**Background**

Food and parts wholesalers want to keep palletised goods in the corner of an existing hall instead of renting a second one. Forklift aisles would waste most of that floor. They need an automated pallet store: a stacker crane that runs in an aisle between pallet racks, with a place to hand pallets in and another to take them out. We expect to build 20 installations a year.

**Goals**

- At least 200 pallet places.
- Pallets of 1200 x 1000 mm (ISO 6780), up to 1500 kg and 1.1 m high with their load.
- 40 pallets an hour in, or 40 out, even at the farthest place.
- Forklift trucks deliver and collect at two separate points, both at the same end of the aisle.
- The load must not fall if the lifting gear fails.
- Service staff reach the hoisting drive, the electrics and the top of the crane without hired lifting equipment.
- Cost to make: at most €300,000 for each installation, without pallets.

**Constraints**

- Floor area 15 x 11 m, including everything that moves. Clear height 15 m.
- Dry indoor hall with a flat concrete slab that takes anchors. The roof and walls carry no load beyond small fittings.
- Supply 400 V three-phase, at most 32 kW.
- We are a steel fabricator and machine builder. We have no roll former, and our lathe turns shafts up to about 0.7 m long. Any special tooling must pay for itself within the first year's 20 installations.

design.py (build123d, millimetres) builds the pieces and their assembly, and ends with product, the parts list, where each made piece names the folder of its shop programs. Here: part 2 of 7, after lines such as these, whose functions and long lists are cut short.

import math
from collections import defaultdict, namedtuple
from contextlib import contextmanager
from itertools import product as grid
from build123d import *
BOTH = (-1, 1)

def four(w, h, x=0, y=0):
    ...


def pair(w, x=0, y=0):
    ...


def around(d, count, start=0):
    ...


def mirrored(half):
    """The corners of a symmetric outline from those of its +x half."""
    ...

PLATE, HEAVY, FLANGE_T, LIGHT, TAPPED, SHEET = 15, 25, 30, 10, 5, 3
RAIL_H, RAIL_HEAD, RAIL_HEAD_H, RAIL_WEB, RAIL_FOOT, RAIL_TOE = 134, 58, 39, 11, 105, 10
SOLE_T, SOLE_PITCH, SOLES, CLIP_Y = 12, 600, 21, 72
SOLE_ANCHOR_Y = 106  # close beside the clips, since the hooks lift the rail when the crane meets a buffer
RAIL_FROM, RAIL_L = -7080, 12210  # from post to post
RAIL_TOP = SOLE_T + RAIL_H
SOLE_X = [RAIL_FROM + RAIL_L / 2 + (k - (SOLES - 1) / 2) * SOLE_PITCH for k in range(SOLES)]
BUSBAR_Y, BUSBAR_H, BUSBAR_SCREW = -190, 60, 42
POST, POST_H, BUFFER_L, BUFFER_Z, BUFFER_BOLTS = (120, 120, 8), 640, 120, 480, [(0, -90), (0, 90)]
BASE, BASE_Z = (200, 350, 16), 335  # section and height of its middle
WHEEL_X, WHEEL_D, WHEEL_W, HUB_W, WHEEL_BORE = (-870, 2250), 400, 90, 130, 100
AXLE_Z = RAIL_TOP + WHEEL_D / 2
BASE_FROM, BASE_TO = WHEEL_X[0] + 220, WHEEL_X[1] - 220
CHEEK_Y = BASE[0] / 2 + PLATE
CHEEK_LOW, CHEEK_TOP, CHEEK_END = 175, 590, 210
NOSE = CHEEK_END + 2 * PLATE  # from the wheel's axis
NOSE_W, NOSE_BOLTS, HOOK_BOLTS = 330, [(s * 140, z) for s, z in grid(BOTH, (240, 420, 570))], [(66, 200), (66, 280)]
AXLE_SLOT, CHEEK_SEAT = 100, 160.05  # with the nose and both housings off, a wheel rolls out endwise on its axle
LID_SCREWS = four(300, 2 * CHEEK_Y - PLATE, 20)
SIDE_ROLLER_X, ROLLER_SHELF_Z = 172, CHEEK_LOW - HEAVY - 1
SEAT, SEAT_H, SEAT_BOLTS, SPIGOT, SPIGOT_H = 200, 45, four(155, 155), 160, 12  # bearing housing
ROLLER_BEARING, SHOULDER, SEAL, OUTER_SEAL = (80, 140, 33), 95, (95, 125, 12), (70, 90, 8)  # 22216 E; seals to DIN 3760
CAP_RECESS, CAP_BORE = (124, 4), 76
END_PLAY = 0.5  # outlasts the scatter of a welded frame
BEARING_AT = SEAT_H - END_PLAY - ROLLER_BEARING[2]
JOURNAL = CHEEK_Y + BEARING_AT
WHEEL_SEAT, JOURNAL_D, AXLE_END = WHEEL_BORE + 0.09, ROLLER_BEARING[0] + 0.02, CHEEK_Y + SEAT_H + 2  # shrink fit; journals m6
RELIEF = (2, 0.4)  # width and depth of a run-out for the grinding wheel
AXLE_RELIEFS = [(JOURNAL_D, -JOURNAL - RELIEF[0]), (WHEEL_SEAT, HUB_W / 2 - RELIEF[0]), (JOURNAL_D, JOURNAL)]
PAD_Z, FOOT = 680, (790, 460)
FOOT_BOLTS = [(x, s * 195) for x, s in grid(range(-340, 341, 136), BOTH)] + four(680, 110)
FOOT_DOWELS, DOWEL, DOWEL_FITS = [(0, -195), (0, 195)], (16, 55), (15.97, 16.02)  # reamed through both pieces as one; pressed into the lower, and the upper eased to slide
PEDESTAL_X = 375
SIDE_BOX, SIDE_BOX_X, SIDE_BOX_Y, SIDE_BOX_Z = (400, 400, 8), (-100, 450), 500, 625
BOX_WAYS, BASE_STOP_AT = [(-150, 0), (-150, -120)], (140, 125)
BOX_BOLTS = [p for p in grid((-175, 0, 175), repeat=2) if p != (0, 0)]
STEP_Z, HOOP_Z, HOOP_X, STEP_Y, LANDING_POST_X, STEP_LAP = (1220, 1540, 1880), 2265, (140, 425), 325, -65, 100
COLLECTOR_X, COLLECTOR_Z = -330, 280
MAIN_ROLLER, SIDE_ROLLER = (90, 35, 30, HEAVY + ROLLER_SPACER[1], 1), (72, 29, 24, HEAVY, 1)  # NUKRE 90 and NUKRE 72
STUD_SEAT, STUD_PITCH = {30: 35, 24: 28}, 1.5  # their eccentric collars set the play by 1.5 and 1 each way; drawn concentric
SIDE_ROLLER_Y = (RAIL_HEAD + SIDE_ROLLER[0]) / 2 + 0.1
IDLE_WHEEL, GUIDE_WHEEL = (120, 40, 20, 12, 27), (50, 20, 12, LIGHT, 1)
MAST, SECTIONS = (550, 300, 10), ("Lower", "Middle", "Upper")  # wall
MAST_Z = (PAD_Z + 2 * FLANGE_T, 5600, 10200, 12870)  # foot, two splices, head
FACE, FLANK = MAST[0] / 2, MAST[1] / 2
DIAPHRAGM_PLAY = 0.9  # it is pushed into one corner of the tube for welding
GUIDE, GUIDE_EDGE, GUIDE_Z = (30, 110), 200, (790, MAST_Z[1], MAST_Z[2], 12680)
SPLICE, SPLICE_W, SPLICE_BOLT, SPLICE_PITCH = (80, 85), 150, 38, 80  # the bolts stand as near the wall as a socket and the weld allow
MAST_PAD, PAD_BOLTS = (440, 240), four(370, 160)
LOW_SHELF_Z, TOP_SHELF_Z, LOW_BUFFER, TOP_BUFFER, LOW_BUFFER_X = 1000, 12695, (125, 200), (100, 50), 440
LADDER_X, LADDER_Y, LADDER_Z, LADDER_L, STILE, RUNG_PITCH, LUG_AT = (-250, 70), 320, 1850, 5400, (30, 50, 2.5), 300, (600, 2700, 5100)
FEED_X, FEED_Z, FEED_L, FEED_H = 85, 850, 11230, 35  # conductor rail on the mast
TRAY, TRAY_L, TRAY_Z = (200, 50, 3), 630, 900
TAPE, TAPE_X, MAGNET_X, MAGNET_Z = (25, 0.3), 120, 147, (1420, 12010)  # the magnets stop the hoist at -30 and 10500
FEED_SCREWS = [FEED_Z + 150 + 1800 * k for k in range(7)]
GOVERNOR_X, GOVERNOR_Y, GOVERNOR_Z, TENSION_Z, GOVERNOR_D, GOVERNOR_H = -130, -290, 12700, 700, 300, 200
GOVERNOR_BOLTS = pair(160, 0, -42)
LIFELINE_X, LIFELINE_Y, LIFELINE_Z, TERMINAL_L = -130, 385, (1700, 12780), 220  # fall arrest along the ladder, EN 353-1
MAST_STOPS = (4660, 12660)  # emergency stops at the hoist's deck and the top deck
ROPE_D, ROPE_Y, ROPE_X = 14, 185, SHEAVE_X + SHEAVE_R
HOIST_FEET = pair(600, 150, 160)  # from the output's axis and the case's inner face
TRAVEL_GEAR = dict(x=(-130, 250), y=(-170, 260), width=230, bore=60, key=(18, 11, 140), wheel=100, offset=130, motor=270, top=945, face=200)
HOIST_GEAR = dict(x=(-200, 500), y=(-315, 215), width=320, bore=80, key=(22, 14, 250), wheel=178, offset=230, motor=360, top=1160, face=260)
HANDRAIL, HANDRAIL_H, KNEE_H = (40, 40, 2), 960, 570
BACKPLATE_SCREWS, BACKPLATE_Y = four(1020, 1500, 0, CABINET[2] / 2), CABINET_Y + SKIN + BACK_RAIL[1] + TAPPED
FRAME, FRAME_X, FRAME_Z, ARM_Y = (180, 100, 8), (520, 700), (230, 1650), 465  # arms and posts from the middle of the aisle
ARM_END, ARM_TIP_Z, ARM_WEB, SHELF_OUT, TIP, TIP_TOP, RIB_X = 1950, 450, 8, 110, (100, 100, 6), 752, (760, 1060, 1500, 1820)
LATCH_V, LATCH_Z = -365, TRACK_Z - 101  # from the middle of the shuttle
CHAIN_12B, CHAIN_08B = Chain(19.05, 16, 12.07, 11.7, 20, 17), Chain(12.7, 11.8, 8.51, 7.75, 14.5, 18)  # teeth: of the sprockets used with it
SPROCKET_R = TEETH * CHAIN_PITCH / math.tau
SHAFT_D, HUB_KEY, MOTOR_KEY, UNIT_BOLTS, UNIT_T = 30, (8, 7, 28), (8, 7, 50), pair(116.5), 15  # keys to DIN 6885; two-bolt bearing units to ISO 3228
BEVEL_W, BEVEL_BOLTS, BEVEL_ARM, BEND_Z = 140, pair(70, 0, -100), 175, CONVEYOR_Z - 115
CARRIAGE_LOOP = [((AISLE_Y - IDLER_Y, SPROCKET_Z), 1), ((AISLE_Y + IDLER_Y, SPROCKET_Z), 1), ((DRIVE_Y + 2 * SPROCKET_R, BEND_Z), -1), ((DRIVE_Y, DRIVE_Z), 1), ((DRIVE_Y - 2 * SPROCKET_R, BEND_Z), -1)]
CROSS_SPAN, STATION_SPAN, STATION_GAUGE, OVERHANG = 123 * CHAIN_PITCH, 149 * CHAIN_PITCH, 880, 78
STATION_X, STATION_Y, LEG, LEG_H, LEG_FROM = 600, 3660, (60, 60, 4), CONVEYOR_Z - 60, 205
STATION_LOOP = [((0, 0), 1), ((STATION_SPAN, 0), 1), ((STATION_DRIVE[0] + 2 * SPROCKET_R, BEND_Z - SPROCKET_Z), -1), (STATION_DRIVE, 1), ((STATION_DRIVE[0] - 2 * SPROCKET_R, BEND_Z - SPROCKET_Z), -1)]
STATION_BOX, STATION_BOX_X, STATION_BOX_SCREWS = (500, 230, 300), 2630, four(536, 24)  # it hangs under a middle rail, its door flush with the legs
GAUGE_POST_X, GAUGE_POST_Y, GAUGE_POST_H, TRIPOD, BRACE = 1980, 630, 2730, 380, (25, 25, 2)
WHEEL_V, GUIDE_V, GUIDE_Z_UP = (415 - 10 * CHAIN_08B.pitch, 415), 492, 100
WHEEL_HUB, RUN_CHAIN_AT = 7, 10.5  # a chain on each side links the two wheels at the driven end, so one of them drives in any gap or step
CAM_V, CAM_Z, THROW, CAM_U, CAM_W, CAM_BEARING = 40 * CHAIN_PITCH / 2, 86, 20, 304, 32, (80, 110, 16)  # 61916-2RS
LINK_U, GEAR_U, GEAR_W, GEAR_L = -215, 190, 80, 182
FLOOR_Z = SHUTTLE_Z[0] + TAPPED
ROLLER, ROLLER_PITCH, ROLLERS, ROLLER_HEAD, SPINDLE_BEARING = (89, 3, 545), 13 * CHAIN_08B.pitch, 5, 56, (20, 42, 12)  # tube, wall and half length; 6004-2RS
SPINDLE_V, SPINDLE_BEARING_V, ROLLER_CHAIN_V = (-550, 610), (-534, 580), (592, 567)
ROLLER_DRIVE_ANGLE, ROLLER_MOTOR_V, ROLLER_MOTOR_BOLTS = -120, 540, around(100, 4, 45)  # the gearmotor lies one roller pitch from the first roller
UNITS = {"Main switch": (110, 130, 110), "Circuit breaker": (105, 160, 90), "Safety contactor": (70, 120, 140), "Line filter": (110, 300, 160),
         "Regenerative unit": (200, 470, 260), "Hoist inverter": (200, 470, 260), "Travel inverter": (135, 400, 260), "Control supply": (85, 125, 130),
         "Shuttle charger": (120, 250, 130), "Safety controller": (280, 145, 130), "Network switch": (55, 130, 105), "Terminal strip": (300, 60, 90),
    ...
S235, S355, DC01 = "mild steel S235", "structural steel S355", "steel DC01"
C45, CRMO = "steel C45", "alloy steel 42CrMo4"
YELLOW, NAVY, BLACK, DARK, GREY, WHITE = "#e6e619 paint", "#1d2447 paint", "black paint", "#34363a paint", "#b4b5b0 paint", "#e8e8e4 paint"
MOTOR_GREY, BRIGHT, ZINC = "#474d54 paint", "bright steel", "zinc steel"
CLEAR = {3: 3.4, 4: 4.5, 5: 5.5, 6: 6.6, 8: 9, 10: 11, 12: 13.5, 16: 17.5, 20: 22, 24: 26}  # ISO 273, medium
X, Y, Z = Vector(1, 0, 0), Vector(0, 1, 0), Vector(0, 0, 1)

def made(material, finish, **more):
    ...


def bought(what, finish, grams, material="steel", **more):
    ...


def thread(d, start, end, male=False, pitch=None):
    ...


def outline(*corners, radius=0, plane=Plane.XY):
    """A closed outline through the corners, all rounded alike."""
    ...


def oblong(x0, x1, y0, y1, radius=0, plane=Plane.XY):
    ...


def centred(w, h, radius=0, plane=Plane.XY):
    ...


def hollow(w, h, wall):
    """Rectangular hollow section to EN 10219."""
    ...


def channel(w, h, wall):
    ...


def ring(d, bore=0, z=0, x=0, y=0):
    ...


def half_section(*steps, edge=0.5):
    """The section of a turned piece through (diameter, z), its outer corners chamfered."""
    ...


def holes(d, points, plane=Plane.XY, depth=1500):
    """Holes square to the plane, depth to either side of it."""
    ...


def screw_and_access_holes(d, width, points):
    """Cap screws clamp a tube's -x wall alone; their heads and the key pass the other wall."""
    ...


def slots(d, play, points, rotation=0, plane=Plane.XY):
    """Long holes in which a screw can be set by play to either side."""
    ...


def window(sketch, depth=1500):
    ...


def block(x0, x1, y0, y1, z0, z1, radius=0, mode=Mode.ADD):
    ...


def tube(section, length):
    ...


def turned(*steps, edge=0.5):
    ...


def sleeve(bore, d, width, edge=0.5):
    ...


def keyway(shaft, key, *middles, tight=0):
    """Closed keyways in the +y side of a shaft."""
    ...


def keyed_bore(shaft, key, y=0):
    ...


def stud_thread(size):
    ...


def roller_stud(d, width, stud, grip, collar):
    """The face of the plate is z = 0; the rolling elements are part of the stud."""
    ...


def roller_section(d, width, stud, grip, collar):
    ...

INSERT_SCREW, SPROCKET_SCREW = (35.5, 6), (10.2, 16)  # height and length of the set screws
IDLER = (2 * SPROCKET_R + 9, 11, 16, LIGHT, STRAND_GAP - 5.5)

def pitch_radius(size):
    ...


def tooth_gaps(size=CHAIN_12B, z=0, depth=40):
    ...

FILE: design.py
@bought("sprocket 12B-1, 17 teeth, bore 30, keyway 8", "blackened steel", 950, threads=[thread(6, (32, 0, SPROCKET_SCREW[0]), (SHAFT_D / 2, 0, SPROCKET_SCREW[0]))])
def make_sprocket():
    with BuildPart() as p:
        d, half = IDLER[0], IDLER[1] / 2
        revolve(half_section((0, -15), (64, -15), (64, -half), (d, -half), (d, half), (64, half), (64, 15), (0, 15), edge=0))
        tooth_gaps()
        keyed_bore(SHAFT_D, HUB_KEY)
        holes(6, [(0, SPROCKET_SCREW[0])], Plane.YZ.offset(24), 12)
    return p.part


@bought("idler sprocket 12B-1, 17 teeth, with ball bearing on a stud", BRIGHT, 220, threads=stud_thread(IDLER))
def make_idler_stud():
    return roller_stud(*IDLER)


@bought("idler sprocket 12B-1, 17 teeth, with ball bearing on a stud", "blackened steel", 600)
def make_idler():
    with BuildPart() as p:
        revolve(roller_section(*IDLER))
        tooth_gaps()
    return p.part


def two_wheels(span):
    return [((span, 0), 1), ((0, 0), 1)]


def on_wheel(wheel, angle, out=0, r=SPROCKET_R):
    (x, y), hand = wheel
    return Vector(x, y) + Vector(math.cos(angle), math.sin(angle)) * (hand * r + out)


def chain_runs(wheels, r=SPROCKET_R):
    """Clockwise round the loop: each wheel, the next one, the angle at which the run between them touches, and the wrap on the next."""
    pairs = list(zip(wheels, wheels[1:] + wheels[:1]))
    angles = [math.atan2(q[1] - p[1], q[0] - p[0]) + math.acos((s - t) * r / math.dist(p, q)) for (p, s), (q, t) in pairs]
    return [(a, b, angle, -b[1] * (b[1] * (angle - after) % math.tau)) for (a, b), angle, after in zip(pairs, angles, angles[1:] + angles[:1])]


def chain_pins(wheels, size=CHAIN_12B):
    r = pitch_radius(size)
    runs = [(*run, (on_wheel(run[1], run[2], r=r) - on_wheel(run[0], run[2], r=r)).length) for run in chain_runs(wheels, r)]
    whole = sum(straight + abs(wrap) * r for *_, wrap, straight in runs)
    pitch, s, pins = whole / round(whole / size.pitch), 0, []
    for a, b, angle, wrap, straight in runs:
        while s < straight + abs(wrap) * r - 0.01:
            if s < straight:
                pins.append(on_wheel(a, angle, r=r) * (1 - s / straight) + on_wheel(b, angle, r=r) * (s / straight))
            else:
                pins.append(on_wheel(b, angle + math.copysign((s - straight) / r, wrap), r=r))
            s += pitch
        s -= straight + abs(wrap) * r
    return pins


def in_mesh(wheels, k):
    """The place of sprocket k, turned so that the rollers lie in its gaps."""
    _, wheel, angle, wrap = chain_runs(wheels)[k - 1]
    pin = min(chain_pins(wheels), key=lambda p: (p - on_wheel(wheel, angle + wrap / 2)).length) - Vector(wheel[0])
    return Pos(*wheel[0]) * Rot(0, 0, math.degrees(math.atan2(pin.Y, pin.X)) - 90)


def chain(wheels, size=CHAIN_12B):
    r = pitch_radius(size)
    with BuildPart() as p:
        with BuildSketch(Plane.XY.offset(size.inside / 2), Plane.XY.offset(-size.wide / 2)):
            for out, mode in ((size.high / 2, Mode.ADD), (-size.high / 2, Mode.SUBTRACT)):
                with BuildLine():
                    for a, b, angle, wrap in chain_runs(wheels, r):
                        Line(on_wheel(a, angle, out, r), on_wheel(b, angle, out, r))
                        ThreePointArc(*(on_wheel(b, angle + f * wrap, out, r) for f in (0, 0.5, 1)))
                make_face(mode=mode)
        extrude(amount=(size.wide - size.inside) / 2, dir=Z)
        with Locations(*chain_pins(wheels, size)):
            Cylinder(size.roller / 2, size.inside)
    return p.part


@bought("roller chain 12B-1, carriage loop", "blackened steel", 3300)
def make_carriage_chain():
    return chain(CARRIAGE_LOOP)


@bought("roller chain 12B-1, 97 pitches", "blackened steel", 2200)
def make_lift_chain():
    return chain(two_wheels(2 * CAM_V))


@bought("roller chain 08B-1, 38 pitches", "blackened steel", 340)
def make_run_chain():
    return chain(two_wheels(WHEEL_V[1] - WHEEL_V[0]), CHAIN_08B)


CHAIN_WHEEL_UNIT = "polyurethane wheel 120 x 40 with sprocket 08B-1 of 18 teeth and ball bearings on a stud"


def small_sprocket(z, bore=0):
    extrude(ring(2 * pitch_radius(CHAIN_08B) + 6, bore, z), 3.5, both=True)
    tooth_gaps(CHAIN_08B, z, 5)


def wheel_sprocket(bore=0):
    """On a shuttle wheel's inner side; z = 0 is the shuttle's side."""
    extrude(ring(56, bore, WHEEL_HUB), IDLE_WHEEL[4] - WHEEL_HUB)
    small_sprocket(RUN_CHAIN_AT, bore)


@bought("polyurethane drive wheel 120 x 40 with sprocket 08B-1 of 18 teeth, bore 30 with keyway", "#5a3a22 plastic", 2550)
def make_drive_wheel():
    d, width, *_, start = IDLE_WHEEL
    with BuildPart() as p:
        revolve(half_section((0, start), (d, start), (d, start + width), (0, start + width), edge=1))
        wheel_sprocket()
        keyed_bore(SHAFT_D, HUB_KEY)
    return p.part


@bought(CHAIN_WHEEL_UNIT, BRIGHT, 600, threads=stud_thread(IDLE_WHEEL))
def make_chain_wheel_stud():
    return roller_stud(*IDLE_WHEEL)


@bought(CHAIN_WHEEL_UNIT, "#5a3a22 plastic", 2350)
def make_chain_wheel():
    with BuildPart() as p:
        revolve(roller_section(*IDLE_WHEEL))
        wheel_sprocket(42)
    return p.part


@bought("roller chain 12B-1, 263 pitches", "blackened steel", 5800)
def make_cross_chain():
    return chain(two_wheels(CROSS_SPAN))


@bought("roller chain 12B-1, station loop", "blackened steel", 7800)
def make_station_chain():
    return chain(STATION_LOOP)


@bought("roller chain 08B-1, 44 pitches", "blackened steel", 390)
def make_roller_chain():
    return chain(two_wheels(ROLLER_PITCH), CHAIN_08B)


PINION_HUB, PINION_SCREW = (-26, 4), (-16, 16)


@bought("sprocket 08B-1, 18 teeth, bore 30, keyway 8", "blackened steel", 450, threads=[thread(6, *((d / 2, 0, PINION_SCREW[0]) for d in (ROLLER_HEAD, SHAFT_D)))])
def make_motor_sprocket():
    with BuildPart() as p:
        extrude(ring(ROLLER_HEAD, z=PINION_HUB[0]), PINION_HUB[1] - PINION_HUB[0])
        small_sprocket(0)
        keyed_bore(SHAFT_D, HUB_KEY)
        holes(6, [(0, PINION_SCREW[0])], Plane.YZ.offset(22), 10)
    return p.part


# ---- Bevel gearmotors with brake and encoder; the gear stages are one wheel and one pinion without teeth
TRAVEL_UNIT = "bevel gearbox 12.3:1 with 11 kW 400 V motor, 125 N m spring brake and encoder"
HOIST_UNIT = "bevel gearbox 60:1 with 18.5 kW 400 V motor, 300 N m spring brake and encoder"
TORQUE_BOLTS = four(150, 240, TRAVEL_GEAR["width"] / 2, 40)
CASE_WALL, COWL_H, GLANDS = 14, 250, [(-25, 50), (0, 200)]


def motor_plane(g):
    """On top of the gear case, z up the motor's axis."""
    return Plane((g["offset"], g["y"][1], g["width"] / 2), x_dir=X, z_dir=Y)


def motor_length(g):
    return g["top"] - g["y"][1] - COWL_H


def motor_part(g, *steps, mode=Mode.ADD):
    revolve(motor_plane(g) * half_section(*steps, edge=0), Axis(motor_plane(g).origin, Y), mode=mode)


def gear_case(g, threads):
    (x0, x1), (y0, y1), w = g["x"], g["y"], g["width"]
    with BuildPart() as p:
        extrude(outline((x0, y0), (x1, y0), (x1, y1 - 90), (x1 - 60, y1), (x0, y1), radius=25), w)
        chamfer(p.edges().group_by(Axis.Z)[0] + p.edges().group_by(Axis.Z)[-1], 6)
        block(x0 + CASE_WALL, x1 - 70, y0 + 45, y1 - CASE_WALL, CASE_WALL, w - CASE_WALL, 20, Mode.SUBTRACT)
        extrude(ring(2 * g["wheel"], z=w), 4)
        for t in threads:  # a boss behind each tapped hole
            plane = Plane(tuple(t["from"]), z_dir=Vector(t["to"]) - Vector(t["from"]))
            extrude(plane * ring(2 * t["d"]), 44)
            holes(t["d"], [(0, 0)], plane, 36)
        holes(g["bore"] + 30.06, [(0, 0)])
        holes(40.06, [(0, 0)], motor_plane(g), CASE_WALL)
    return p.part


def gear_output(g):
    hub, w, d, a = g["bore"] + 30, g["width"], 2 * g["wheel"], CASE_WALL + 0.05
    with BuildPart() as p:
        revolve(half_section((0, -5), (hub, -5), (hub, a), (hub + 12, a), (hub + 12, w / 2 - 30), (d, w / 2 - 30), (d, w / 2 + 30), (hub + 12, w / 2 + 30), (hub + 12, w - a), (hub, w - a), (hub, w + 10), (0, w + 10), edge=0))
        keyed_bore(g["bore"], g["key"])
        revolve(half_section((0, -5), (g["bore"] + 2, -5), (g["bore"] - 2, -3), (0, -3), edge=0), mode=Mode.SUBTRACT)  # lead-in
    return p.part


def motor_stator(g):
    d, high = g["motor"], motor_length(g)
    with BuildPart() as p:
        motor_part(g, (40.06, 0), (d, 0), (d, 25), (d - 40, 25), (d - 40, high - 20), (d, high - 20), (d, high), (40.06, high), (40.06, high - 20), (d - 60, high - 20), (d - 60, high - 70), (d / 2 + 1, high - 70), (d / 2 + 1, 75), (d - 60, 75), (d - 60, 25), (40.06, 25))
        with BuildSketch(motor_plane(g).offset(25)):
            with PolarLocations(d / 2 - 12, 24):
                Rectangle(20, 6)  # cooling fins
        extrude(amount=high - 45)
        extrude(oblong(-d / 2 - 70, -d / 2 + 32, -70, 70, 8, motor_plane(g).offset(high - 200)), 140)  # terminal box
    return p.part


def motor_rotor(g):
    high, pinion, low = motor_length(g), 2 * (g["offset"] - g["wheel"] - 1), -g["y"][1]
    with BuildPart() as p:
        motor_part(g, (0, low - 40), (pinion, low - 40), (pinion, low + 40), (40, low + 40), (40, 25.05), (55, 25.05), (55, 75), (g["motor"] / 2, 75), (g["motor"] / 2, high - 70), (55, high - 70), (55, high - 20.05), (40, high - 20.05),
                   (40, high + 10), (150, high + 10), (150, high + 22), (40, high + 22), (40, high + 105), (g["motor"] - 40, high + 105), (g["motor"] - 40, high + 112), (14, high + 135), (14, high + 190), (0, high + 190))
    return p.part


def motor_brake(g):
    high = motor_length(g)
    with BuildPart() as p:
        motor_part(g, (60, high), (200, high), (200, high + 95), (60, high + 95), (60, high + 22.4), (160, high + 22.4), (160, high + 9.6), (60, high + 9.6))
    return p.part


def motor_encoder(g):
    high = motor_length(g)
    with BuildPart() as p:
        motor_part(g, (14.2, high + 160), (70, high + 160), (70, high + COWL_H - 3), (0, high + COWL_H - 3), (0, high + 192), (14.2, high + 192))
    return p.part


def motor_cowl(g):
    d, low = g["motor"], motor_length(g)
    top = low + COWL_H
    with BuildPart() as p:
        motor_part(g, (d - 6, low), (d, low), (d, top - 30), (d - 50, top), (0, top), (0, top - 3), (d - 53, top - 3), (d - 6, top - 31))
        holes(28, around(d - 110, 12), motor_plane(g).offset(top), 5)
        holes(12, GLANDS, Plane(motor_plane(g).location * crosswise(-d / 2, 0, low)), 15)
    return p.part


TRAVEL_TAPS = [thread(16, (TRAVEL_GEAR["x"][0], y, z), (TRAVEL_GEAR["x"][0] + 32, y, z)) for z, y in TORQUE_BOLTS]
HOIST_TAPS = [thread(20, (x, HOIST_GEAR["y"][0], z), (x, HOIST_GEAR["y"][0] + 34, z)) for x, z in HOIST_FEET]


@bought(TRAVEL_UNIT, MOTOR_GREY, 68000, "cast iron", threads=TRAVEL_TAPS)
def make_travel_gear_case():
    return gear_case(TRAVEL_GEAR, TRAVEL_TAPS)


@bought(TRAVEL_UNIT, BRIGHT, 22000)
def make_travel_gear_output():
    return gear_output(TRAVEL_GEAR)


@bought(TRAVEL_UNIT, MOTOR_GREY, 58000, "aluminium")
def make_travel_motor_stator():
    return motor_stator(TRAVEL_GEAR)


@bought(TRAVEL_UNIT, BRIGHT, 26000)
def make_travel_motor_rotor():
    return motor_rotor(TRAVEL_GEAR)


@bought(TRAVEL_UNIT, BLACK, 13000)
def make_travel_brake():
    return motor_brake(TRAVEL_GEAR)


@bought(TRAVEL_UNIT, "black plastic", 600, "aluminium")
def make_travel_encoder():
    return motor_encoder(TRAVEL_GEAR)


@bought(TRAVEL_UNIT, MOTOR_GREY, 2500, "aluminium")
def make_travel_fan_cowl():
    return motor_cowl(TRAVEL_GEAR)


@bought(HOIST_UNIT, MOTOR_GREY, 205000, "cast iron", threads=HOIST_TAPS)
def make_hoist_gear_case():
    return gear_case(HOIST_GEAR, HOIST_TAPS)


@bought(HOIST_UNIT, BRIGHT, 56000)
def make_hoist_gear_output():
    return gear_output(HOIST_GEAR)


@bought(HOIST_UNIT, MOTOR_GREY, 120000, "aluminium")
def make_hoist_motor_stator():
    return motor_stator(HOIST_GEAR)


@bought(HOIST_UNIT, BRIGHT, 62000)
def make_hoist_motor_rotor():
    return motor_rotor(HOIST_GEAR)

@bought(HOIST_UNIT, BLACK, 16000)
def make_hoist_brake():
    return motor_brake(HOIST_GEAR)


@bought(HOIST_UNIT, "black plastic", 600, "aluminium")
def make_hoist_encoder():
    return motor_encoder(HOIST_GEAR)


@bought(HOIST_UNIT, MOTOR_GREY, 4000, "aluminium")
def make_hoist_fan_cowl():
    return motor_cowl(HOIST_GEAR)


# ---- Small gearmotors
BEVEL_UNIT = "motor 0.75 kW 400 V with helical bevel gearbox 40:1 and brake"
TRANSFER_UNIT = "motor 0.75 kW 400 V with helical bevel gearbox 100:1, brake and encoder"
ROLLER_DRIVE_UNIT = "motor 0.37 kW 400 V with face-mounted helical gearbox 35:1 and brake"
BEVEL_TAPS = [thread(10, (x, y, BEVEL_W / 2), (x, y, BEVEL_W / 2 - 20)) for x, y in BEVEL_BOLTS]
RUN_UNIT = "brushless motor 48 V 1.1 kW with flat gearbox 19:1, brake and encoder"
LIFT_UNIT = "brushless motor 48 V 0.75 kW with flat gearbox 190:1, brake and encoder"
FLAT_TAPS = [thread(8, (GEAR_L, 0, z), (GEAR_L - 16, 0, z)) for z, _ in pair(44)]


def hollow_output(width):
    half = width / 2
    with BuildPart() as p:
        revolve(half_section((0, -half), (45, -half), (45, -15), (76, -15), (76, 15), (45, 15), (45, half), (0, half), edge=0))
        keyed_bore(SHAFT_D, MOTOR_KEY)
    return p.part


def output_room():
    holes(45.06, [(0, 0)])
    holes(78, [(0, 0)], depth=15.05)


def bevel_gearmotor(larger=0):
    """larger: by so much the case stands out all round beyond the conveyors'."""
    with BuildPart() as p:
        extrude(oblong(-52 - larger, 75 + larger, -125 - larger, 52 + larger, 18), BEVEL_W / 2, both=True)
        for d, start, length in ((100, 75, 25), (138, 100, 130), (146, 230, 70)):
            extrude(Plane.YZ.offset(start + larger) * ring(d, x=-50), length)
        block(120 + larger, 200 + larger, -90, -10, -95, -40, 6)  # terminal box
        output_room()
        holes(10, BEVEL_BOLTS, Plane.XY.offset(BEVEL_W / 2), 22)
    return p.part


@bought(BEVEL_UNIT, MOTOR_GREY, 18500, "aluminium", threads=BEVEL_TAPS)
def make_conveyor_motor():
    return bevel_gearmotor()


@bought(BEVEL_UNIT, BRIGHT, 1500)
def make_conveyor_motor_output():
    return hollow_output(BEVEL_W)


@bought(TRANSFER_UNIT, MOTOR_GREY, 27000, "aluminium", threads=BEVEL_TAPS)
def make_transfer_motor():
    return bevel_gearmotor(larger=18)


@bought(TRANSFER_UNIT, BRIGHT, 1500)
def make_transfer_motor_output():
    return hollow_output(BEVEL_W)


@bought(ROLLER_DRIVE_UNIT, MOTOR_GREY, 15000, "aluminium", threads=[thread(8, (x, y, 0), (x, y, -16)) for x, y in ROLLER_MOTOR_BOLTS])
def make_roller_motor():
    """Gearbox, motor and brake in line, behind the face z = 0."""
    with BuildPart() as p:
        extrude(centred(140, 140, 25), -140)
        for d, start, length in ((100, 140, 20), (130, 160, 150), (140, 310, 100)):
            extrude(ring(d, z=-start), -length)
        block(-40, 40, -105, -50, -280, -190, 6)  # terminal box
        revolve(half_section((0, 0), (35.06, 0), (35.06, -19.95), (78, -19.95), (78, -50.05), (0, -50.05), edge=0), mode=Mode.SUBTRACT)
        holes(8, ROLLER_MOTOR_BOLTS, depth=18)
    return p.part


ROLLER_KEY_AT = ROLLER_CHAIN_V[0] - ROLLER_MOTOR_V + sum(PINION_HUB) / 2


@bought(ROLLER_DRIVE_UNIT, BRIGHT, 1500)
def make_roller_motor_output():
    shoulder, tip = (ROLLER_CHAIN_V[0] - ROLLER_MOTOR_V + at for at in (PINION_HUB[0], PINION_HUB[1] + 4))
    with BuildPart() as p:
        revolve(half_section((0, -50), (76, -50), (76, -20), (35, -20), (35, shoulder), (SHAFT_D, shoulder), (SHAFT_D, tip), (0, tip)))
        keyway(SHAFT_D, HUB_KEY, ROLLER_KEY_AT, tight=0.02)  # N9
    return p.part


def flat_gearmotor(hand):
    with BuildPart() as p:
        extrude(oblong(-46, GEAR_L, -46, 46, 20), GEAR_W / 2, both=True)
        for d, start, length in ((88, 0, 160), (84, 160, 50), (60, 210, 30)):  # motor, brake, encoder
            extrude(ring(d, z=hand * (GEAR_W / 2 + start), x=125), hand * length)
        output_room()
        holes(8, [(0, z) for z, _ in pair(44)], Plane.YZ.offset(GEAR_L), 18)
    return p.part


@bought(RUN_UNIT, BLACK, 10500, "aluminium", threads=FLAT_TAPS)
def make_run_motor():
    return flat_gearmotor(1)


@bought(RUN_UNIT, BRIGHT, 1100)
def make_run_motor_output():
    return hollow_output(GEAR_W)


@bought(LIFT_UNIT, BLACK, 11500, "aluminium", threads=FLAT_TAPS)
def make_lift_motor():
    return flat_gearmotor(-1)


@bought(LIFT_UNIT, BRIGHT, 1100)
def make_lift_motor_output():
    return hollow_output(GEAR_W)


# ---- Electrical units
def ears(piece, x=0, y=0):
    return [(x, y + s * (UNITS[piece][1] / 2 + 10)) for s in BOTH]


def unit(piece, *raised, knob=None, lens=None, louvres=0):
    """A case on two ears; raised: blocks on it; knob: (diameter, height) on its front; lens: (diameter, side) on a narrow face."""
    w, h, deep = UNITS[piece]
    with BuildPart() as p:
        extrude(centred(w, h), deep)
        chamfer(p.edges().group_by(Axis.Z)[-1], 2)
        extrude(centred(min(w, 60), h + 36), SHEET)
        holes(CLEAR[5], ears(piece))
        for corners in raised:
            block(*corners)
        for k in range(louvres):
            y = (k + 1) * h / (louvres + 1) - h / 2
            block(15 - w / 2, w / 2 - 15, y - 4, y + 4, deep - 6, deep, mode=Mode.SUBTRACT)
        if knob:
            extrude(ring(knob[0], z=deep), knob[1])
        if lens:
            extrude(Plane.YZ.offset(lens[1] * w / 2) * ring(lens[0], y=deep - lens[0] / 2 - 10), 3 * lens[1])
    return p.part


@bought("main switch 3-pole 400 V 100 A with extension shaft", "grey plastic", 1100, "PC")
def make_main_switch():
    return unit("Main switch", (-5, 5, -5, 5, 110, DOOR_Y + TAPPED + 15 - BACKPLATE_Y), knob=(50, 30))


@bought("padlockable rotary handle for a square shaft of 10, IEC 60204-1", "red plastic", 180, "PA6")
def make_switch_handle():
    with BuildPart() as p:
        add(unit("Switch handle", (-8, 8, -35, 35, 25, 55)))
        extrude(centred(10.2, 10.2), 20, mode=Mode.SUBTRACT)
        holes(8, pair(40, 0, 40), Plane.YZ)  # for padlocks
    return p.part


@bought("circuit breaker 3-pole 400 V 80 A", "#d8d8d2 plastic", 1500, "PC")
def make_circuit_breaker():
    return unit("Circuit breaker", (-12, 12, -20, 20, 90, 110))


@bought("circuit breaker 3-pole 400 V 16 A", "#d8d8d2 plastic", 380, "PC")
def make_branch_breaker():
    return unit("Branch breaker", (-22, 22, -6, 6, 70, 78))


@bought("safety contactor 400 V 80 A, coil 24 V", "grey plastic", 1400, "PC")
def make_safety_contactor():
    return unit("Safety contactor", (-25, 25, -30, 30, 140, 150))


@bought("line filter 400 V 80 A", ZINC, 5500)
def make_line_filter():
    return unit("Line filter")


@bought("regenerative supply unit 400 V 37 kW", DARK, 19000)
def make_regenerative_unit():
    return unit("Regenerative unit", louvres=8)


@bought("fan-cooled inverter 22 kW 46 A with safe torque off, brake output and encoder input", DARK, 18000)
def make_hoist_inverter():
    return unit("Hoist inverter", (-40, 40, 60, 200, 260, 275))


@bought("fan-cooled inverter 15 kW 32 A with safe torque off, brake output and encoder input", DARK, 9500)
def make_travel_inverter():
    return unit("Travel inverter", (-40, 40, 40, 170, 260, 275))


@bought("power supply 400 V to 24 V 20 A", ZINC, 1300)
def make_control_supply():
    return unit("Control supply", louvres=4)


@bought("fan-cooled battery charger 400 V to 54 V 20 A", ZINC, 3500)
def make_shuttle_charger():
    return unit("Shuttle charger", louvres=6)


@bought("safety PLC 24 V with input and output modules", "grey plastic", 2500, "PC")
def make_safety_controller():
    return unit("Safety controller", (-130, -60, -20, 60, 130, 134))


@bought("Ethernet switch 24 V, 8 ports", "grey plastic", 500, "PC")
def make_network_switch():
    return unit("Network switch")


@bought("terminal strip on DIN rail, 48 ways", "grey plastic", 1500, "PC")
def make_terminal_strip():
    return unit("Terminal strip", louvres=2)


@bought("braking resistor 15 ohm 3 kW in a guard, with thermostat", YELLOW, 11000)
def make_braking_resistor():
    return unit("Braking resistor", louvres=4)


@bought("filter fan 24 V 20 W", "#d8d8d2 plastic", 1200, "PC")
def make_filter_fan():
    return unit("Filter fan", louvres=9)


@bought("signal beacon 24 V 3 W", "orange plastic", 350, "PC")
def make_beacon():
    return unit("Beacon", knob=(60, 110))


@bought("safety laser distance sensor 24 V", YELLOW, 900, "PC")
def make_distance_laser():
    return unit("Distance laser", lens=(30, -1))


@bought("optical data link 24 V", YELLOW, 1100, "PC")
def make_data_link():
    return unit("Data link", lens=(50, -1))


@bought("magnetic safety limit switch 24 V, two channels", "red plastic", 110, "PC")
def make_limit_switch():
    return unit("Limit switch")


@bought("coded actuator for the limit switch", "red plastic", 80, "PC")
def make_limit_magnet():
    return unit("Limit magnet")


@bought("barcode positioning sensor 24 V", "red plastic", 250, "PC")
def make_barcode_reader():
    return unit("Barcode reader", lens=(20, 1))


@bought("current collector 7-pole 25 A", "black plastic", 450, "PC")
def make_feed_collector():
    return unit("Feed collector", (-32.5, -12.5, -35, 35, 55, 95))


@bought("current collector 4-pole 100 A", "black plastic", 1900, "PC")
def make_busbar_collector():
    return unit("Busbar collector", (-15, 15, -178, -30, 65, 85), (-70, 70, -208, -178, 55, 95))


@bought("carriage box with failsafe remote I/O, safe motor starter, WLAN client and antenna", "#d8d8d2 plastic", 6000, "PC")
def make_carriage_box():
    return unit("Carriage box", (110, 124, 150, 250, 90, 104))


@bought("sensor distribution box 24 V", "grey plastic", 900, "PC")
def make_base_terminals():
    return unit("Base terminals", louvres=2)


@bought("steel control cabinet 500 x 300 x 230, 400 V, with isolator, supply plug, two safety contactors, four motor starters, failsafe I/O and WLAN client", GREY, 18000)
def make_station_box():
    """It hangs by two lugs at z = 0; the door looks toward +y."""
    (w, deep, h), front = STATION_BOX, LEG[1] / 2
    door = Plane.XZ.offset(-front)
    with BuildPart() as p:
        block(-w / 2, w / 2, front - deep, front - 18, -h, 0, 4)
        extrude(oblong(6 - w / 2, w / 2 - 6, 6 - h, -6, 6, door), 18)
        block(-w / 2 - 30, w / 2 + 30, -22, 22, -SHEET, 0)
        holes(CLEAR[6], STATION_BOX_SCREWS)
        for z in (-h + 30, -80):
            extrude(ring(12, z=z, x=8 - w / 2, y=front), 50)  # hinges
        extrude(door * ring(64, x=w / 2 - 110, y=-80), -12)
        block(w / 2 - 140, w / 2 - 80, front, front + 32, -87, -73)  # isolator
        extrude(door * ring(26, x=w / 2 - 35, y=-h / 2), -6)  # lock
        extrude(Plane.YZ.offset(-w / 2) * ring(65, x=front - deep / 2, y=80 - h), -70)  # supply plug, IEC 60309
        extrude(Plane.YZ.offset(-w / 2) * ring(40, x=front - deep / 2, y=-70), -25)  # antenna
    return p.part


@bought("photoelectric sensor 24 V", "black plastic", 60, "PC")
def make_light_barrier():
    return unit("Light barrier", knob=(16, 2))


@bought("flat photoelectric sensor 24 V, diffuse", "black plastic", 40, "PC")
def make_flat_sensor():
    return unit("Flat sensor", knob=(16, 1))


@bought("industrial WLAN access point 24 V with antenna, fed by its Ethernet cable", "grey plastic", 550, "PC")
def make_access_point():
    return unit("Access point", knob=(14, 120))


@bought("enclosure for one emergency stop button", "#e6e619 plastic", 140, "PC", threads=[thread(22, (0, 0, UNITS["Stop box"][2]), (0, 0, 35), pitch=1.5)])
def make_stop_box():
    with BuildPart() as p:
        add(unit("Stop box"))
        holes(22, [(0, 0)], Plane.XY.offset(UNITS["Stop box"][2]), 35)
    return p.part


@bought("charging contact plate 2-pole 54 V 20 A", "copper", 150, "PC")
def make_charging_plate():
    return unit("Charging plate")


@bought("LiFePO4 battery pack 48 V 25 Ah with BMS, thermistor and 60 A fuse", "#24508c plastic", 12000, "PC")
def make_battery():
    return unit("Battery")


@bought("two-axis motor controller 48 V 2 x 50 A with two-channel safe torque off, three Ethernet ports and 24 V output", "aluminium", 1700, "aluminium")
def make_shuttle_controller():
    return unit("Shuttle controller", louvres=7)


@bought("WLAN client 24 V with an Ethernet port and two antenna sockets", "grey plastic", 200, "PC")
def make_radio_module():
    return unit("Radio module")


@bought("sprung charging collector 2-pole 54 V 20 A, stroke 8, shown pressed in by 3 with 20 N a contact", "black plastic", 220, "PC")
def make_charging_brush():
    with BuildPart() as p:
        add(unit("Charging brush", (-10, 10, -35, -10, -FLOOR_Z, 0), (-10, 10, 10, 35, -FLOOR_Z, 0)))
        chamfer(p.edges().group_by(Axis.Z)[0].filter_by(Axis.Y), 5)  # the contacts ride up onto the plate
    return p.part


LUG_H = 14


@bought("weld-on earthing boss with stud and lug nuts", ZINC, 45)
def make_earth_stud():
    return turned((0, 0), (36, 0), (36, 4), (11, 4), (11, LUG_H + 4), (7, LUG_H + 4), (7, LUG_H + 8), (0, LUG_H + 8), edge=0)


LATCH_UNIT, LATCH_OUT, LATCH_STROKE = "solenoid locking bolt 24 V, sprung out, with end switch", ARM_Y - FRAME[1] / 2 + 16 + LATCH_V, 20


@bought(LATCH_UNIT, BLACK, 1300)
def make_latch_solenoid():
    with BuildPart() as p:
        add(unit("Latch solenoid"))
        holes(30.1, [(0, LATCH_OUT)], Plane.XZ, 10 + LATCH_STROKE / 2)
        holes(16.1, [(0, LATCH_OUT)], Plane.XZ.offset(-30), 20)
    return p.part


@bought(LATCH_UNIT, BRIGHT, 260)
def make_latch_bolt():
    with BuildPart() as p:
        extrude(Plane.XZ * ring(30, y=LATCH_OUT), 20)
        extrude(Plane.XZ * ring(16, y=LATCH_OUT), -98)
    return p.part


PANEL_HOLE = 22.3  # IEC 60947-5-1
BARREL = [{"male": True, "d": 22, "pitch": 1.5, "from": [0, 0, 0], "to": [0, 0, -20]}]


def panel_unit(*head):
    return turned((0, -30), (19, -30), (19, -20), (22, -20), (22, 0), (29, 0), *head, edge=0)


@bought("emergency stop button 22 mm, 2 NC", "red plastic", 55, "PA6", threads=BARREL)
def make_emergency_stop():
    return panel_unit((29, 11), (20, 11), (20, 20), (40, 20), (40, 32), (26, 39), (0, 39))


@bought("signal lamp 22 mm, LED 24 V", "green plastic", 22, "PC", threads=BARREL)
def make_signal_lamp():
    return panel_unit((29, 8), (20, 14), (0, 14))


@bought("Ethernet panel socket 22 mm with cap", "black plastic", 22, "PA6", threads=BARREL)
def make_ethernet_socket():
    return panel_unit((29, 12), (0, 12))


@bought("WLAN panel antenna 22 mm", "black plastic", 35, "PA6", threads=BARREL)
def make_antenna():
    return panel_unit((29, 10), (16, 14), (12, 36), (0, 36))


@bought("optical pallet sensor 24 V", "black plastic", 40, "PA6", threads=BARREL)
def make_pallet_sensor():
    return panel_unit((44, 0), (44, 14), (36, 18), (0, 18))


@bought("optical forward limit sensor 24 V", "black plastic", 40, "PA6", threads=BARREL)
def make_limit_sensor():
    return panel_unit((36, 0), (36, 20), (28, 20), (28, 17), (0, 17))


@bought("panel nut M22 x 1.5", "grey plastic", 3, "PA6", threads=[{"male": False, "d": 22, "pitch": 1.5, "from": [0, 0, 0], "to": [0, 0, 6]}])
def make_panel_nut():
    return sleeve(22, 30, 6, edge=0)


# ---- Track
@bought("rail 33E1, EN 13674-4, cut to length", "blackened steel", 406000)
def make_floor_rail():
    half = [(RAIL_FOOT / 2, 0), (RAIL_FOOT / 2, RAIL_TOE), (35, RAIL_TOE), (RAIL_WEB / 2, 20), (RAIL_WEB / 2, RAIL_H - RAIL_HEAD_H - 6), (RAIL_HEAD / 2, RAIL_H - RAIL_HEAD_H), (RAIL_HEAD / 2, RAIL_H - 5), (RAIL_HEAD / 2 - 5, RAIL_H)]
    with BuildPart() as p:
        extrude(outline(*mirrored(half)), RAIL_L)
    return p.part


@made(S355, ZINC)
def make_sole_plate():
    with BuildPart() as p:
        extrude(oblong(-55, 55, -250, 145, 6), SOLE_T)
        holes(10, [(0, s * CLIP_Y) for s in BOTH])
        holes(CLEAR[12], [(0, s * SOLE_ANCHOR_Y) for s in BOTH])  # floor anchors
        holes(6, [(0, BUSBAR_Y - BUSBAR_SCREW)])
    return p.part


@bought("rail clip for M10", "blackened steel", 330)
def make_rail_clip():
    with BuildPart() as p:
        heel = RAIL_FOOT / 2 - CLIP_Y
        extrude(outline((heel, 0), (20, 0), (20, 20), (-32, 20), (-32, RAIL_TOE), (heel, RAIL_TOE), plane=Plane.YZ), 25, both=True)
        holes(CLEAR[10], [(0, 0)])
    return p.part


def conductor(high, length, poles, screws):
    with BuildPart() as p:
        extrude(outline((-52, 0), (30, 0), (30, high), (-30, high), (-30, 4), (-52, 4)), length)
        for k in range(poles):
            x = (k + 0.5) * 48 / poles - 24
            block(x - 1.5, x + 1.5, high - 8, high, 0, length, mode=Mode.SUBTRACT)
        slots(CLEAR[6], 4, [(-BUSBAR_SCREW, z) for z in screws], 90, Plane.XZ)
    return p.part


@bought("shrouded conductor rail 4-pole 400 V 100 A with end feed terminals", "#3a3c40 plastic", 45000, "PVC")
def make_busbar():
    return conductor(BUSBAR_H, RAIL_L, 4, [x - RAIL_FROM for x in SOLE_X[::2]])


@made(S355, DARK)
def make_post_foot():
    with BuildPart() as p:
        extrude(centred(320, 260, 10), FLANGE_T)
        holes(CLEAR[20], four(240, 180))  # floor anchors
    return p.part


@made(S355, DARK)
def make_end_post():
    with BuildPart() as p:
        extrude(hollow(*POST), POST_H - FLANGE_T)
        screw_and_access_holes(12, POST[0], [(y, z + BUFFER_Z - FLANGE_T) for y, z in BUFFER_BOLTS])
    return p.part


@bought("cellular polyurethane end buffer on a steel plate", "#e6e619 plastic", 3200, "TPU", threads=[thread(12, (*b, 0), (*b, 26)) for b in BUFFER_BOLTS])
def make_end_buffer():
    with BuildPart() as p:
        extrude(centred(100, 280), BUFFER_L)
        chamfer(p.edges().group_by(Axis.Z)[-1], 15)
        holes(12, BUFFER_BOLTS, depth=28)
    return p.part


# ---- Base
@made(S355, YELLOW)
def make_base_beam():
    return tube(BASE, BASE_TO - BASE_FROM)


def housing_seat(x, y, d=SPIGOT + 0.3):
    holes(d, [(x, y)])
    holes(12, [(x + a, y + b) for a, b in SEAT_BOLTS])


@made(S355, YELLOW)
def make_wheel_cheek(seat=CHEEK_SEAT):
    low, high = (BASE_Z + s * 125 for s in BOTH)
    with BuildPart() as p:
        extrude(outline((-380, low), (-230, low), (-160, CHEEK_LOW), (CHEEK_END, CHEEK_LOW), (CHEEK_END, CHEEK_TOP), (-160, CHEEK_TOP), (-160, high + 45), (-230, high), (-380, high)), PLATE)
        housing_seat(0, AXLE_Z, seat)
        window(oblong(0, CHEEK_END, AXLE_Z - AXLE_SLOT / 2, AXLE_Z + AXLE_SLOT / 2))
        holes(8, [(x, PLATE / 2) for x, _ in LID_SCREWS[::2]], Plane.XZ.offset(-CHEEK_TOP), 20)
    return p.part


def end_flange(low, high):
    """On a cheek's end, above or below the axle's slot."""
    with BuildPart() as p:
        extrude(oblong(BASE[0] / 2 - 5, NOSE_W / 2, low, high, 5), PLATE)
        holes(12, [(y, z) for y, z in NOSE_BOLTS if y > 0 and low < z < high])
    return p.part


@made(S355, YELLOW)
def make_end_flange():
    return end_flange(AXLE_Z + AXLE_SLOT / 2, CHEEK_TOP + 10)


@made(S355, YELLOW)
def make_lower_end_flange():
    return end_flange(CHEEK_LOW + 15, AXLE_Z - AXLE_SLOT / 2)


@made(S355, YELLOW)
def make_nose_plate():
    """Meets the end buffer and carries the side rollers' shelf; its tongue sweeps the rail."""
    with BuildPart() as p:
        extrude(outline(*mirrored([(85, RAIL_TOP + 3), (85, 190), (NOSE_W / 2, 190), (NOSE_W / 2, CHEEK_TOP + 10)]), radius=8), PLATE)
        holes(CLEAR[12], NOSE_BOLTS)
        holes(16, mirrored(HOOK_BOLTS))
    return p.part


@made(S355, YELLOW)
def make_rail_hook():
    """Reaches under the rail's head against tipping"""
    with BuildPart() as p:
        under = RAIL_TOP - RAIL_HEAD_H - 4.8
        extrude(outline((12, 60), (100, 60), (100, 310), (33, 310), (33, under), (12, under), radius=3), PLATE)
        slots(CLEAR[16], 3, HOOK_BOLTS, 90)
    return p.part


@made(S355, YELLOW)
def make_roller_shelf():
    with BuildPart() as p:
        extrude(oblong(125, CHEEK_END + PLATE, -CHEEK_Y, CHEEK_Y, 8), HEAVY)
        holes(STUD_SEAT[SIDE_ROLLER[2]], [(SIDE_ROLLER_X, s * SIDE_ROLLER_Y) for s in BOTH])
    return p.part


@made(S355, YELLOW)
def make_slot_cover():
    """A tongue on the nose plate that closes the cheek's slot up to the bearing housing."""
    with BuildPart() as p:
        extrude(oblong(SEAT / 2 + 2, NOSE - PLATE, AXLE_Z - AXLE_SLOT / 2 + 1.5, AXLE_Z + AXLE_SLOT / 2 - 1.5), PLATE)
    return p.part


@made(S235, YELLOW)
def make_wheel_lid():
    with BuildPart() as p:
        extrude(oblong(-160, CHEEK_END - 12, -CHEEK_Y - 8, CHEEK_Y + 8, 5), SHEET)
        holes(CLEAR[8], LID_SCREWS)
    return p.part


@made(CRMO, BRIGHT)
def make_travel_wheel():
    a, b = WHEEL_W / 2, HUB_W / 2
    return turned((WHEEL_BORE, -b), (170, -b), (170, -a - 8), (186, -a), (WHEEL_D, -a), (WHEEL_D, a), (186, a), (170, a + 8), (170, b), (WHEEL_BORE, b), edge=1)


def hub_ends(g):
    """Where the gearbox's hollow shaft starts and ends, across the aisle."""
    return g["face"] - 5, g["face"] + g["width"] + 10


def axle_steps(driven=False):
    (start, out), d, half = hub_ends(TRAVEL_GEAR), TRAVEL_GEAR["bore"] - 0.02, HUB_W / 2
    tail = [(OUTER_SEAL[0], AXLE_END), (OUTER_SEAL[0], start), (d, start), (d, out - 2), (0, out - 2)] if driven else [(0, AXLE_END)]
    return [(0, -AXLE_END), (JOURNAL_D, -AXLE_END), (JOURNAL_D, -JOURNAL), (SHOULDER, -JOURNAL), (SHOULDER, -half), (WHEEL_SEAT, -half), (WHEEL_SEAT, half), (112, half), (112, half + 20),
            (SHOULDER, half + 20), (SHOULDER, JOURNAL), (JOURNAL_D, JOURNAL), (JOURNAL_D, AXLE_END), *tail]


def shaft_body(steps, reliefs):
    revolve(half_section(*steps, edge=1))
    for d, z in reliefs:
        extrude(ring(d + 2, d - 2 * RELIEF[1], z), RELIEF[0], mode=Mode.SUBTRACT)


@made(CRMO, BRIGHT)
def make_idle_axle():
    with BuildPart() as p:
        shaft_body(axle_steps(), AXLE_RELIEFS)
    return p.part


@made(CRMO, BRIGHT)
def make_drive_axle():
    start, out = hub_ends(TRAVEL_GEAR)
    with BuildPart() as p:
        shaft_body(axle_steps(driven=True), AXLE_RELIEFS)
        keyway(TRAVEL_GEAR["bore"], TRAVEL_GEAR["key"], (start + out) / 2)
        holes(20, [(0, 0)], Plane.XY.offset(out - 2), 45)
    return p.part


@made(S355, YELLOW)
def make_bearing_housing():
    with BuildPart() as p:
        d, floor = ROLLER_BEARING[1], BEARING_AT - END_PLAY
        revolve(half_section((SEAL[1], -SPIGOT_H), (SPIGOT, -SPIGOT_H), (SPIGOT, 0), (1.5 * SEAT, 0), (1.5 * SEAT, SEAT_H), (d, SEAT_H), (d, floor), (SEAL[1], floor), edge=1))
        extrude(centred(SEAT, SEAT), SEAT, both=True, mode=Mode.INTERSECT)
        holes(CLEAR[12], SEAT_BOLTS)
    return p.part


def recess(d, depth, z, way):
    revolve(half_section((0, z), (d + 1, z), (d, z + way / 2), (d, z + way * depth), (0, z + way * depth), edge=0), mode=Mode.SUBTRACT)


def bearing_cap():
    extrude(centred(SEAT, SEAT, 6), PLATE)
    recess(*CAP_RECESS, PLATE, -1)
    holes(CLEAR[12], SEAT_BOLTS)


@made(S235, YELLOW)
def make_blind_cap():
    with BuildPart() as p:
        bearing_cap()
    return p.part


@made(S235, YELLOW)
def make_open_cap():
    with BuildPart() as p:
        bearing_cap()
        holes(CAP_BORE, [(0, 0)])
        recess(*OUTER_SEAL[1:], 0, 1)
    return p.part


@made(S355, YELLOW)
def make_torque_bracket():
    with BuildPart() as p:
        root = CHEEK_Y - TRAVEL_GEAR["face"]
        extrude(outline((root, -150), (TRAVEL_GEAR["width"], -120), (TRAVEL_GEAR["width"], 200), (root, 225)), PLATE)
        holes(CLEAR[16], TORQUE_BOLTS)
    return p.part


@made(S355, YELLOW)
def make_pedestal_side():
    with BuildPart() as p:
        extrude(outline(*mirrored([(460, BASE_Z - 135), (460, BASE_Z + 135), (PEDESTAL_X, 560), (PEDESTAL_X, PAD_Z)])), PLATE)
        holes(5, ears("Busbar collector", COLLECTOR_X, COLLECTOR_Z))
    return p.part


@made(S355, YELLOW)
def make_pedestal_end():
    with BuildPart() as p:
        extrude(outline(*mirrored([(BASE[0] / 2, BASE_Z + BASE[1] / 2), (BASE[0] / 2, 565), (FOOT[1] / 2 - 10, 640), (FOOT[1] / 2 - 10, PAD_Z)])), PLATE)
    return p.part


@made(S355, YELLOW)
def make_pedestal_top():
    with BuildPart() as p:
        extrude(centred(*FOOT, 15), FLANGE_T)
        holes(24, FOOT_BOLTS)
        holes(DOWEL_FITS[0], FOOT_DOWELS)
        holes(120, [(0, 0)])
    return p.part


@bought("dowel pin ISO 8734 16 x 55", BRIGHT, 86)
def make_dowel():
    return turned((0, 0), (DOWEL[0], 0), DOWEL, (0, DOWEL[1]), edge=1)


@made(S355, YELLOW)
def make_box_stub():
    return tube(TIP, SIDE_BOX_Y - SIDE_BOX[0] / 2 - CHEEK_Y)


@made(S235, YELLOW)
def make_side_box():
    return tube(SIDE_BOX, SIDE_BOX_X[1] - SIDE_BOX_X[0])


@made(S235, YELLOW)
def make_box_back():
    with BuildPart() as p:
        extrude(centred(*SIDE_BOX[:2], 16), LIGHT)
        holes(5, ears("Base terminals") + ears("Stop box", *BASE_STOP_AT))
        holes(14, [BASE_STOP_AT])  # cable way
        holes(40, BOX_WAYS)
    return p.part


@bought("cable grommet for a hole of 40", "black rubber", 10, "rubber EPDM")
def make_box_grommet():
    return turned((28, -LIGHT), (40, -LIGHT), (40, 0), (48, 0), (48, 3), (28, 3), edge=0)


@made(S235, YELLOW)
def make_box_rim():
    with BuildPart() as p:
        extrude(centred(420, 420, 8), LIGHT)
        window(centred(310, 310, 15))
        holes(10, BOX_BOLTS)
    return p.part


@made(S235, YELLOW)
def make_box_cover():
    with BuildPart() as p:
        extrude(centred(420, 420, 8), SHEET)
        holes(CLEAR[10], BOX_BOLTS)
    return p.part


BOX_TOP, STEP_OUT, LANDING_Z = SIDE_BOX_Z + SIDE_BOX[1] / 2, SIDE_BOX_Y + SIDE_BOX[0] / 2, STEP_Z[1] + HANDRAIL[0] / 2


@made(S235, YELLOW)
def make_step_panel():
    with BuildPart() as p:
        extrude(oblong(SIDE_BOX_X[0], HOOP_X[1] - HANDRAIL[0] / 2, BOX_TOP - STEP_LAP, LANDING_Z, 5), SHEET)
    return p.part


@made(S235, YELLOW)
def make_guard_post():
    return tube(HANDRAIL, STEP_Z[-1] + HANDRAIL[0] / 2 - BOX_TOP + STEP_LAP)


@made(S235, YELLOW)
def make_hoop_post():
    return tube(HANDRAIL, HOOP_Z - BOX_TOP)


@made(S235, YELLOW)
def make_landing_post():
    return tube(HANDRAIL, LANDING_Z - BOX_TOP)


@made(S235, YELLOW)
def make_hoop_rail():
    return tube(HANDRAIL, HOOP_X[1] - HOOP_X[0] - HANDRAIL[0])


@made(S235, YELLOW)
def make_step_rung():
    return tube(HANDRAIL, STEP_OUT - STEP_Y - HANDRAIL[0] / 2)


@made(S235, YELLOW)
def make_landing():
    """A tread inside the frame, one step under the ladder and the lowest deck"""
    with BuildPart() as p:
        extrude(oblong(SIDE_BOX_X[0], HOOP_X[1] + 10, STEP_Y + 25, STEP_OUT - 2, 5), SHEET)
    return p.part


@made(S235, YELLOW)
def make_sensor_plate():
    with BuildPart() as p:
        extrude(centred(200, 170, 8), PLATE)
        holes(5, ears("Distance laser") + ears("Data link"))
    return p.part


def governor_shelf(root):
    with BuildPart() as p:
        extrude(oblong(-110, 110, -70, -root - GOVERNOR_Y), PLATE)
        holes(12, GOVERNOR_BOLTS)
        holes(14, [(0, 125)])  # cable way
    return p.part


@made(S235, YELLOW)
def make_tension_shelf():
    return governor_shelf(CHEEK_Y)

# ---- Mast
def mast_tube(k):
    with BuildPart() as p:
        extrude(hollow(*MAST), MAST_Z[k + 1] - MAST_Z[k])
        holes(6, [(FEED_X + BUSBAR_SCREW, z - MAST_Z[k]) for z in FEED_SCREWS if MAST_Z[k] < z < MAST_Z[k + 1]], Plane.XZ.offset(FLANK), 15)
        for z in (z for z in MAGNET_Z if MAST_Z[k] < z < MAST_Z[k + 1]):
            holes(5, ears("Limit magnet", MAGNET_X, z - MAST_Z[k]), Plane.XZ.offset(-FLANK), 15)
        for z in (z for z in MAST_STOPS if MAST_Z[k] < z < MAST_Z[k + 1]):
            holes(5, ears("Stop box", 0, z - MAST_Z[k]), Plane.YZ.offset(-FACE), 15)
    return p.part


@made(S355, YELLOW)
def make_lower_mast():
    return mast_tube(0)


@made(S355, YELLOW)
def make_middle_mast():
    return mast_tube(1)


@made(S355, YELLOW)
def make_upper_mast():
    return mast_tube(2)


def bar(section, length):
    with BuildPart() as p:
        extrude(centred(*section), length)
    return p.part


def guide_rail(k):
    """Bright-drawn flat, h11, left bare where the rollers run; a dowel lines it up with the next one."""
    length = GUIDE_Z[k + 1] - GUIDE_Z[k]
    with BuildPart() as p:
        extrude(centred(*GUIDE), length)
        if k > 0:
            holes(DOWEL_FITS[1], [(0, 0)], depth=35)
        if k < 2:
            holes(DOWEL_FITS[0], [(0, 0)], Plane.XY.offset(length), 35)
    return p.part


@made(S355, YELLOW)
def make_lower_guide_rail():
    return guide_rail(0)


@made(S355, YELLOW)
def make_middle_guide_rail():
    return guide_rail(1)


@made(S355, YELLOW)
def make_upper_guide_rail():
    return guide_rail(2)


@made(S355, YELLOW)
def make_mast_foot():
    with BuildPart() as p:
        extrude(centred(*FOOT, 15), FLANGE_T)
        holes(25, FOOT_BOLTS)  # ISO 273, fine
        holes(DOWEL_FITS[1], FOOT_DOWELS)
        window(centred(420, 180, 40))
    return p.part


@made(S355, YELLOW)
def make_diaphragm():
    """Welded half into the top of a section, it leads the next one onto the dowels"""
    with BuildPart() as p:
        extrude(centred(*(side - 2 * MAST[2] - DIAPHRAGM_PLAY for side in MAST[:2]), MAST[2] + 5), PLATE)
        window(centred(380, 150, 60))
    return p.part


@made(S355, YELLOW)
def make_splice_block():
    with BuildPart() as p:
        extrude(oblong(0, SPLICE[0], 0, SPLICE[1]), SPLICE_W / 2, both=True)
        holes(25, [(SPLICE_BOLT, z) for z, _ in pair(SPLICE_PITCH)], Plane.XZ)
    return p.part


@made(S355, YELLOW)
def make_mast_pad():
    with BuildPart() as p:
        extrude(centred(*MAST_PAD, 15), HEAVY)
        holes(20, PAD_BOLTS)
    return p.part


@made(S235, YELLOW)
def make_cable_tray():
    """On the mast's back"""
    with BuildPart() as p:
        extrude(channel(*TRAY), TRAY_L)
    return p.part


@made(S235, YELLOW)
def make_ladder_lug():
    with BuildPart() as p:
        extrude(outline((FLANK, -70), (LADDER_Y + 22, -25), (LADDER_Y + 22, 25), (FLANK, 70)), LIGHT)
        holes(8, [(LADDER_Y, 0)])
    return p.part


@made(S235, BLACK)
def make_ladder_stile():
    with BuildPart() as p:
        extrude(hollow(*STILE), LADDER_L - 4)
        screw_and_access_holes(8, STILE[0], [(0, z) for z in LUG_AT])
    return p.part


@made(S235, BLACK)
def make_ladder_rung():
    return tube(BRACE, LADDER_X[1] - LADDER_X[0] - STILE[0])


@made(S355, YELLOW)
def make_lifeline_lug():
    with BuildPart() as p:
        extrude(outline((FLANK, -75), (LIFELINE_Y + 25, -25), (LIFELINE_Y + 25, 25), (FLANK, 75)), LIGHT)
        holes(CLEAR[12], [(LIFELINE_Y, 0)])
    return p.part


def lifeline_terminal(d):
    with BuildPart() as p:
        block(-16, 16, -18, 55, -12, 12)
        extrude(Plane.XZ.offset(-55) * ring(d), 55 - TERMINAL_L)
        block(-16, 16, -18, 42, -LIGHT / 2, LIGHT / 2, mode=Mode.SUBTRACT)
        holes(CLEAR[12], [(0, 0)])
    return p.part


@bought("fork terminal with energy absorber for a lifeline of 8, EN 353-1", BRIGHT, 1100, "stainless steel")
def make_lifeline_absorber():
    return lifeline_terminal(36)


@bought("fork terminal with tensioner for a lifeline of 8, EN 353-1", BRIGHT, 650, "stainless steel")
def make_lifeline_tensioner():
    return lifeline_terminal(20)


@made(S355, YELLOW)
def make_buffer_shelf():
    with BuildPart() as p:
        extrude(oblong(FACE, LOW_BUFFER_X + 66, -70, 70), PLATE)
        holes(12, [(LOW_BUFFER_X, 0)])
    return p.part


@made(S355, YELLOW)
def make_top_shelf():
    with BuildPart() as p:
        extrude(outline((FACE, -GUIDE_EDGE), (FACE + 85, -GUIDE_EDGE), (ROPE_X + 55, -60), (ROPE_X + 55, 60), (FACE + 85, GUIDE_EDGE), (FACE, GUIDE_EDGE)), PLATE)
        holes(12, [(ROPE_X, 0)])
    return p.part


def gusset(out, high, t):
    with BuildPart() as p:
        extrude(outline((0, 0), (out, 0), (out, math.copysign(15, high)), (15, high), (0, high)), t)
    return p.part


@made(S355, YELLOW)
def make_buffer_rib():
    """Stands on the mast's foot, and takes the buffer's 70 kN."""
    with BuildPart() as p:
        low = MAST_Z[0] - LOW_SHELF_Z
        extrude(outline((0, 0), (220, 0), (220, -15), (FOOT[0] / 2 - FACE - 5, low), (15, low), (0, low + 15)), PLATE)
    return p.part


@made(S355, YELLOW)
def make_top_rib():
    return gusset(120, 160, LIGHT)


def buffer(d, high):
    return turned((0, -14), (12, -14), (12, 0), (d, 0), (d, 0.8 * high), (0.75 * d, high), (0, high), edge=0)


@bought("solid polyurethane spring buffer 125 x 200, 80 Shore A, 1.2 kN/mm, stud M12", "#38383c plastic", 2900, "TPU", threads=[thread(12, (0, 0, 0), (0, 0, -14), True)])
def make_low_buffer():
    return buffer(*LOW_BUFFER)


@bought("cellular polyurethane buffer 100 x 50, stud M12", "#38383c plastic", 400, "TPU", threads=[thread(12, (0, 0, 0), (0, 0, -14), True)])
def make_top_buffer():
    return buffer(*TOP_BUFFER)


@bought("shrouded conductor rail 7-pole 25 A with end feed terminals", "#3a3c40 plastic", 24000, "PVC")
def make_mast_feed():
    return conductor(FEED_H, FEED_L, 7, [z - FEED_Z for z in FEED_SCREWS])


@bought("self-adhesive position code tape 25 wide", "white plastic", 115, "PET")
def make_code_tape():
    return bar(TAPE, FEED_L)


@made(S235, YELLOW)
def make_governor_shelf():
    return governor_shelf(FLANK)


GOVERNOR_UNIT, TENSION_UNIT = "overspeed governor 300, trips at 0.7 m/s, with switch", "governor rope tension pulley 300 with sliding weight, guide and slack rope switch"


def pulley_foot(high):
    block(-100, 100, -high, 10 - high, -32, 62)
    holes(CLEAR[12], [(x, -y) for x, y in GOVERNOR_BOLTS], Plane.XZ.offset(high), 12)


def pulley_axle(root=-20):
    revolve(half_section((0, root), (44, root), (44, -15.1), (30, -15.1), (30, 15.1), (44, 15.1), (44, 20), (0, 20), edge=0))


def rope_pulley():
    rim = GOVERNOR_D + 12
    return turned((30.06, -15), (rim, -15), (rim, -8), (GOVERNOR_D - 8, -3), (GOVERNOR_D - 8, 3), (rim, 8), (rim, 15), (250, 15), (240, 0), (80, 0), (70, 15), (30.06, 15), edge=0)


@bought(GOVERNOR_UNIT, YELLOW, 6500)
def make_governor():
    with BuildPart() as p:
        extrude(outline(*mirrored([(100, -GOVERNOR_H), (40, 50)]), plane=Plane.XY.offset(-32)), 12)
        pulley_foot(GOVERNOR_H)
        block(-40, 40, -150, -70, -70, -32)  # switch
        pulley_axle()
    return p.part


@bought(GOVERNOR_UNIT, BLACK, 8000, "cast iron")
def make_governor_pulley():
    return rope_pulley()


TENSION_SLIDER = (-120, 22)
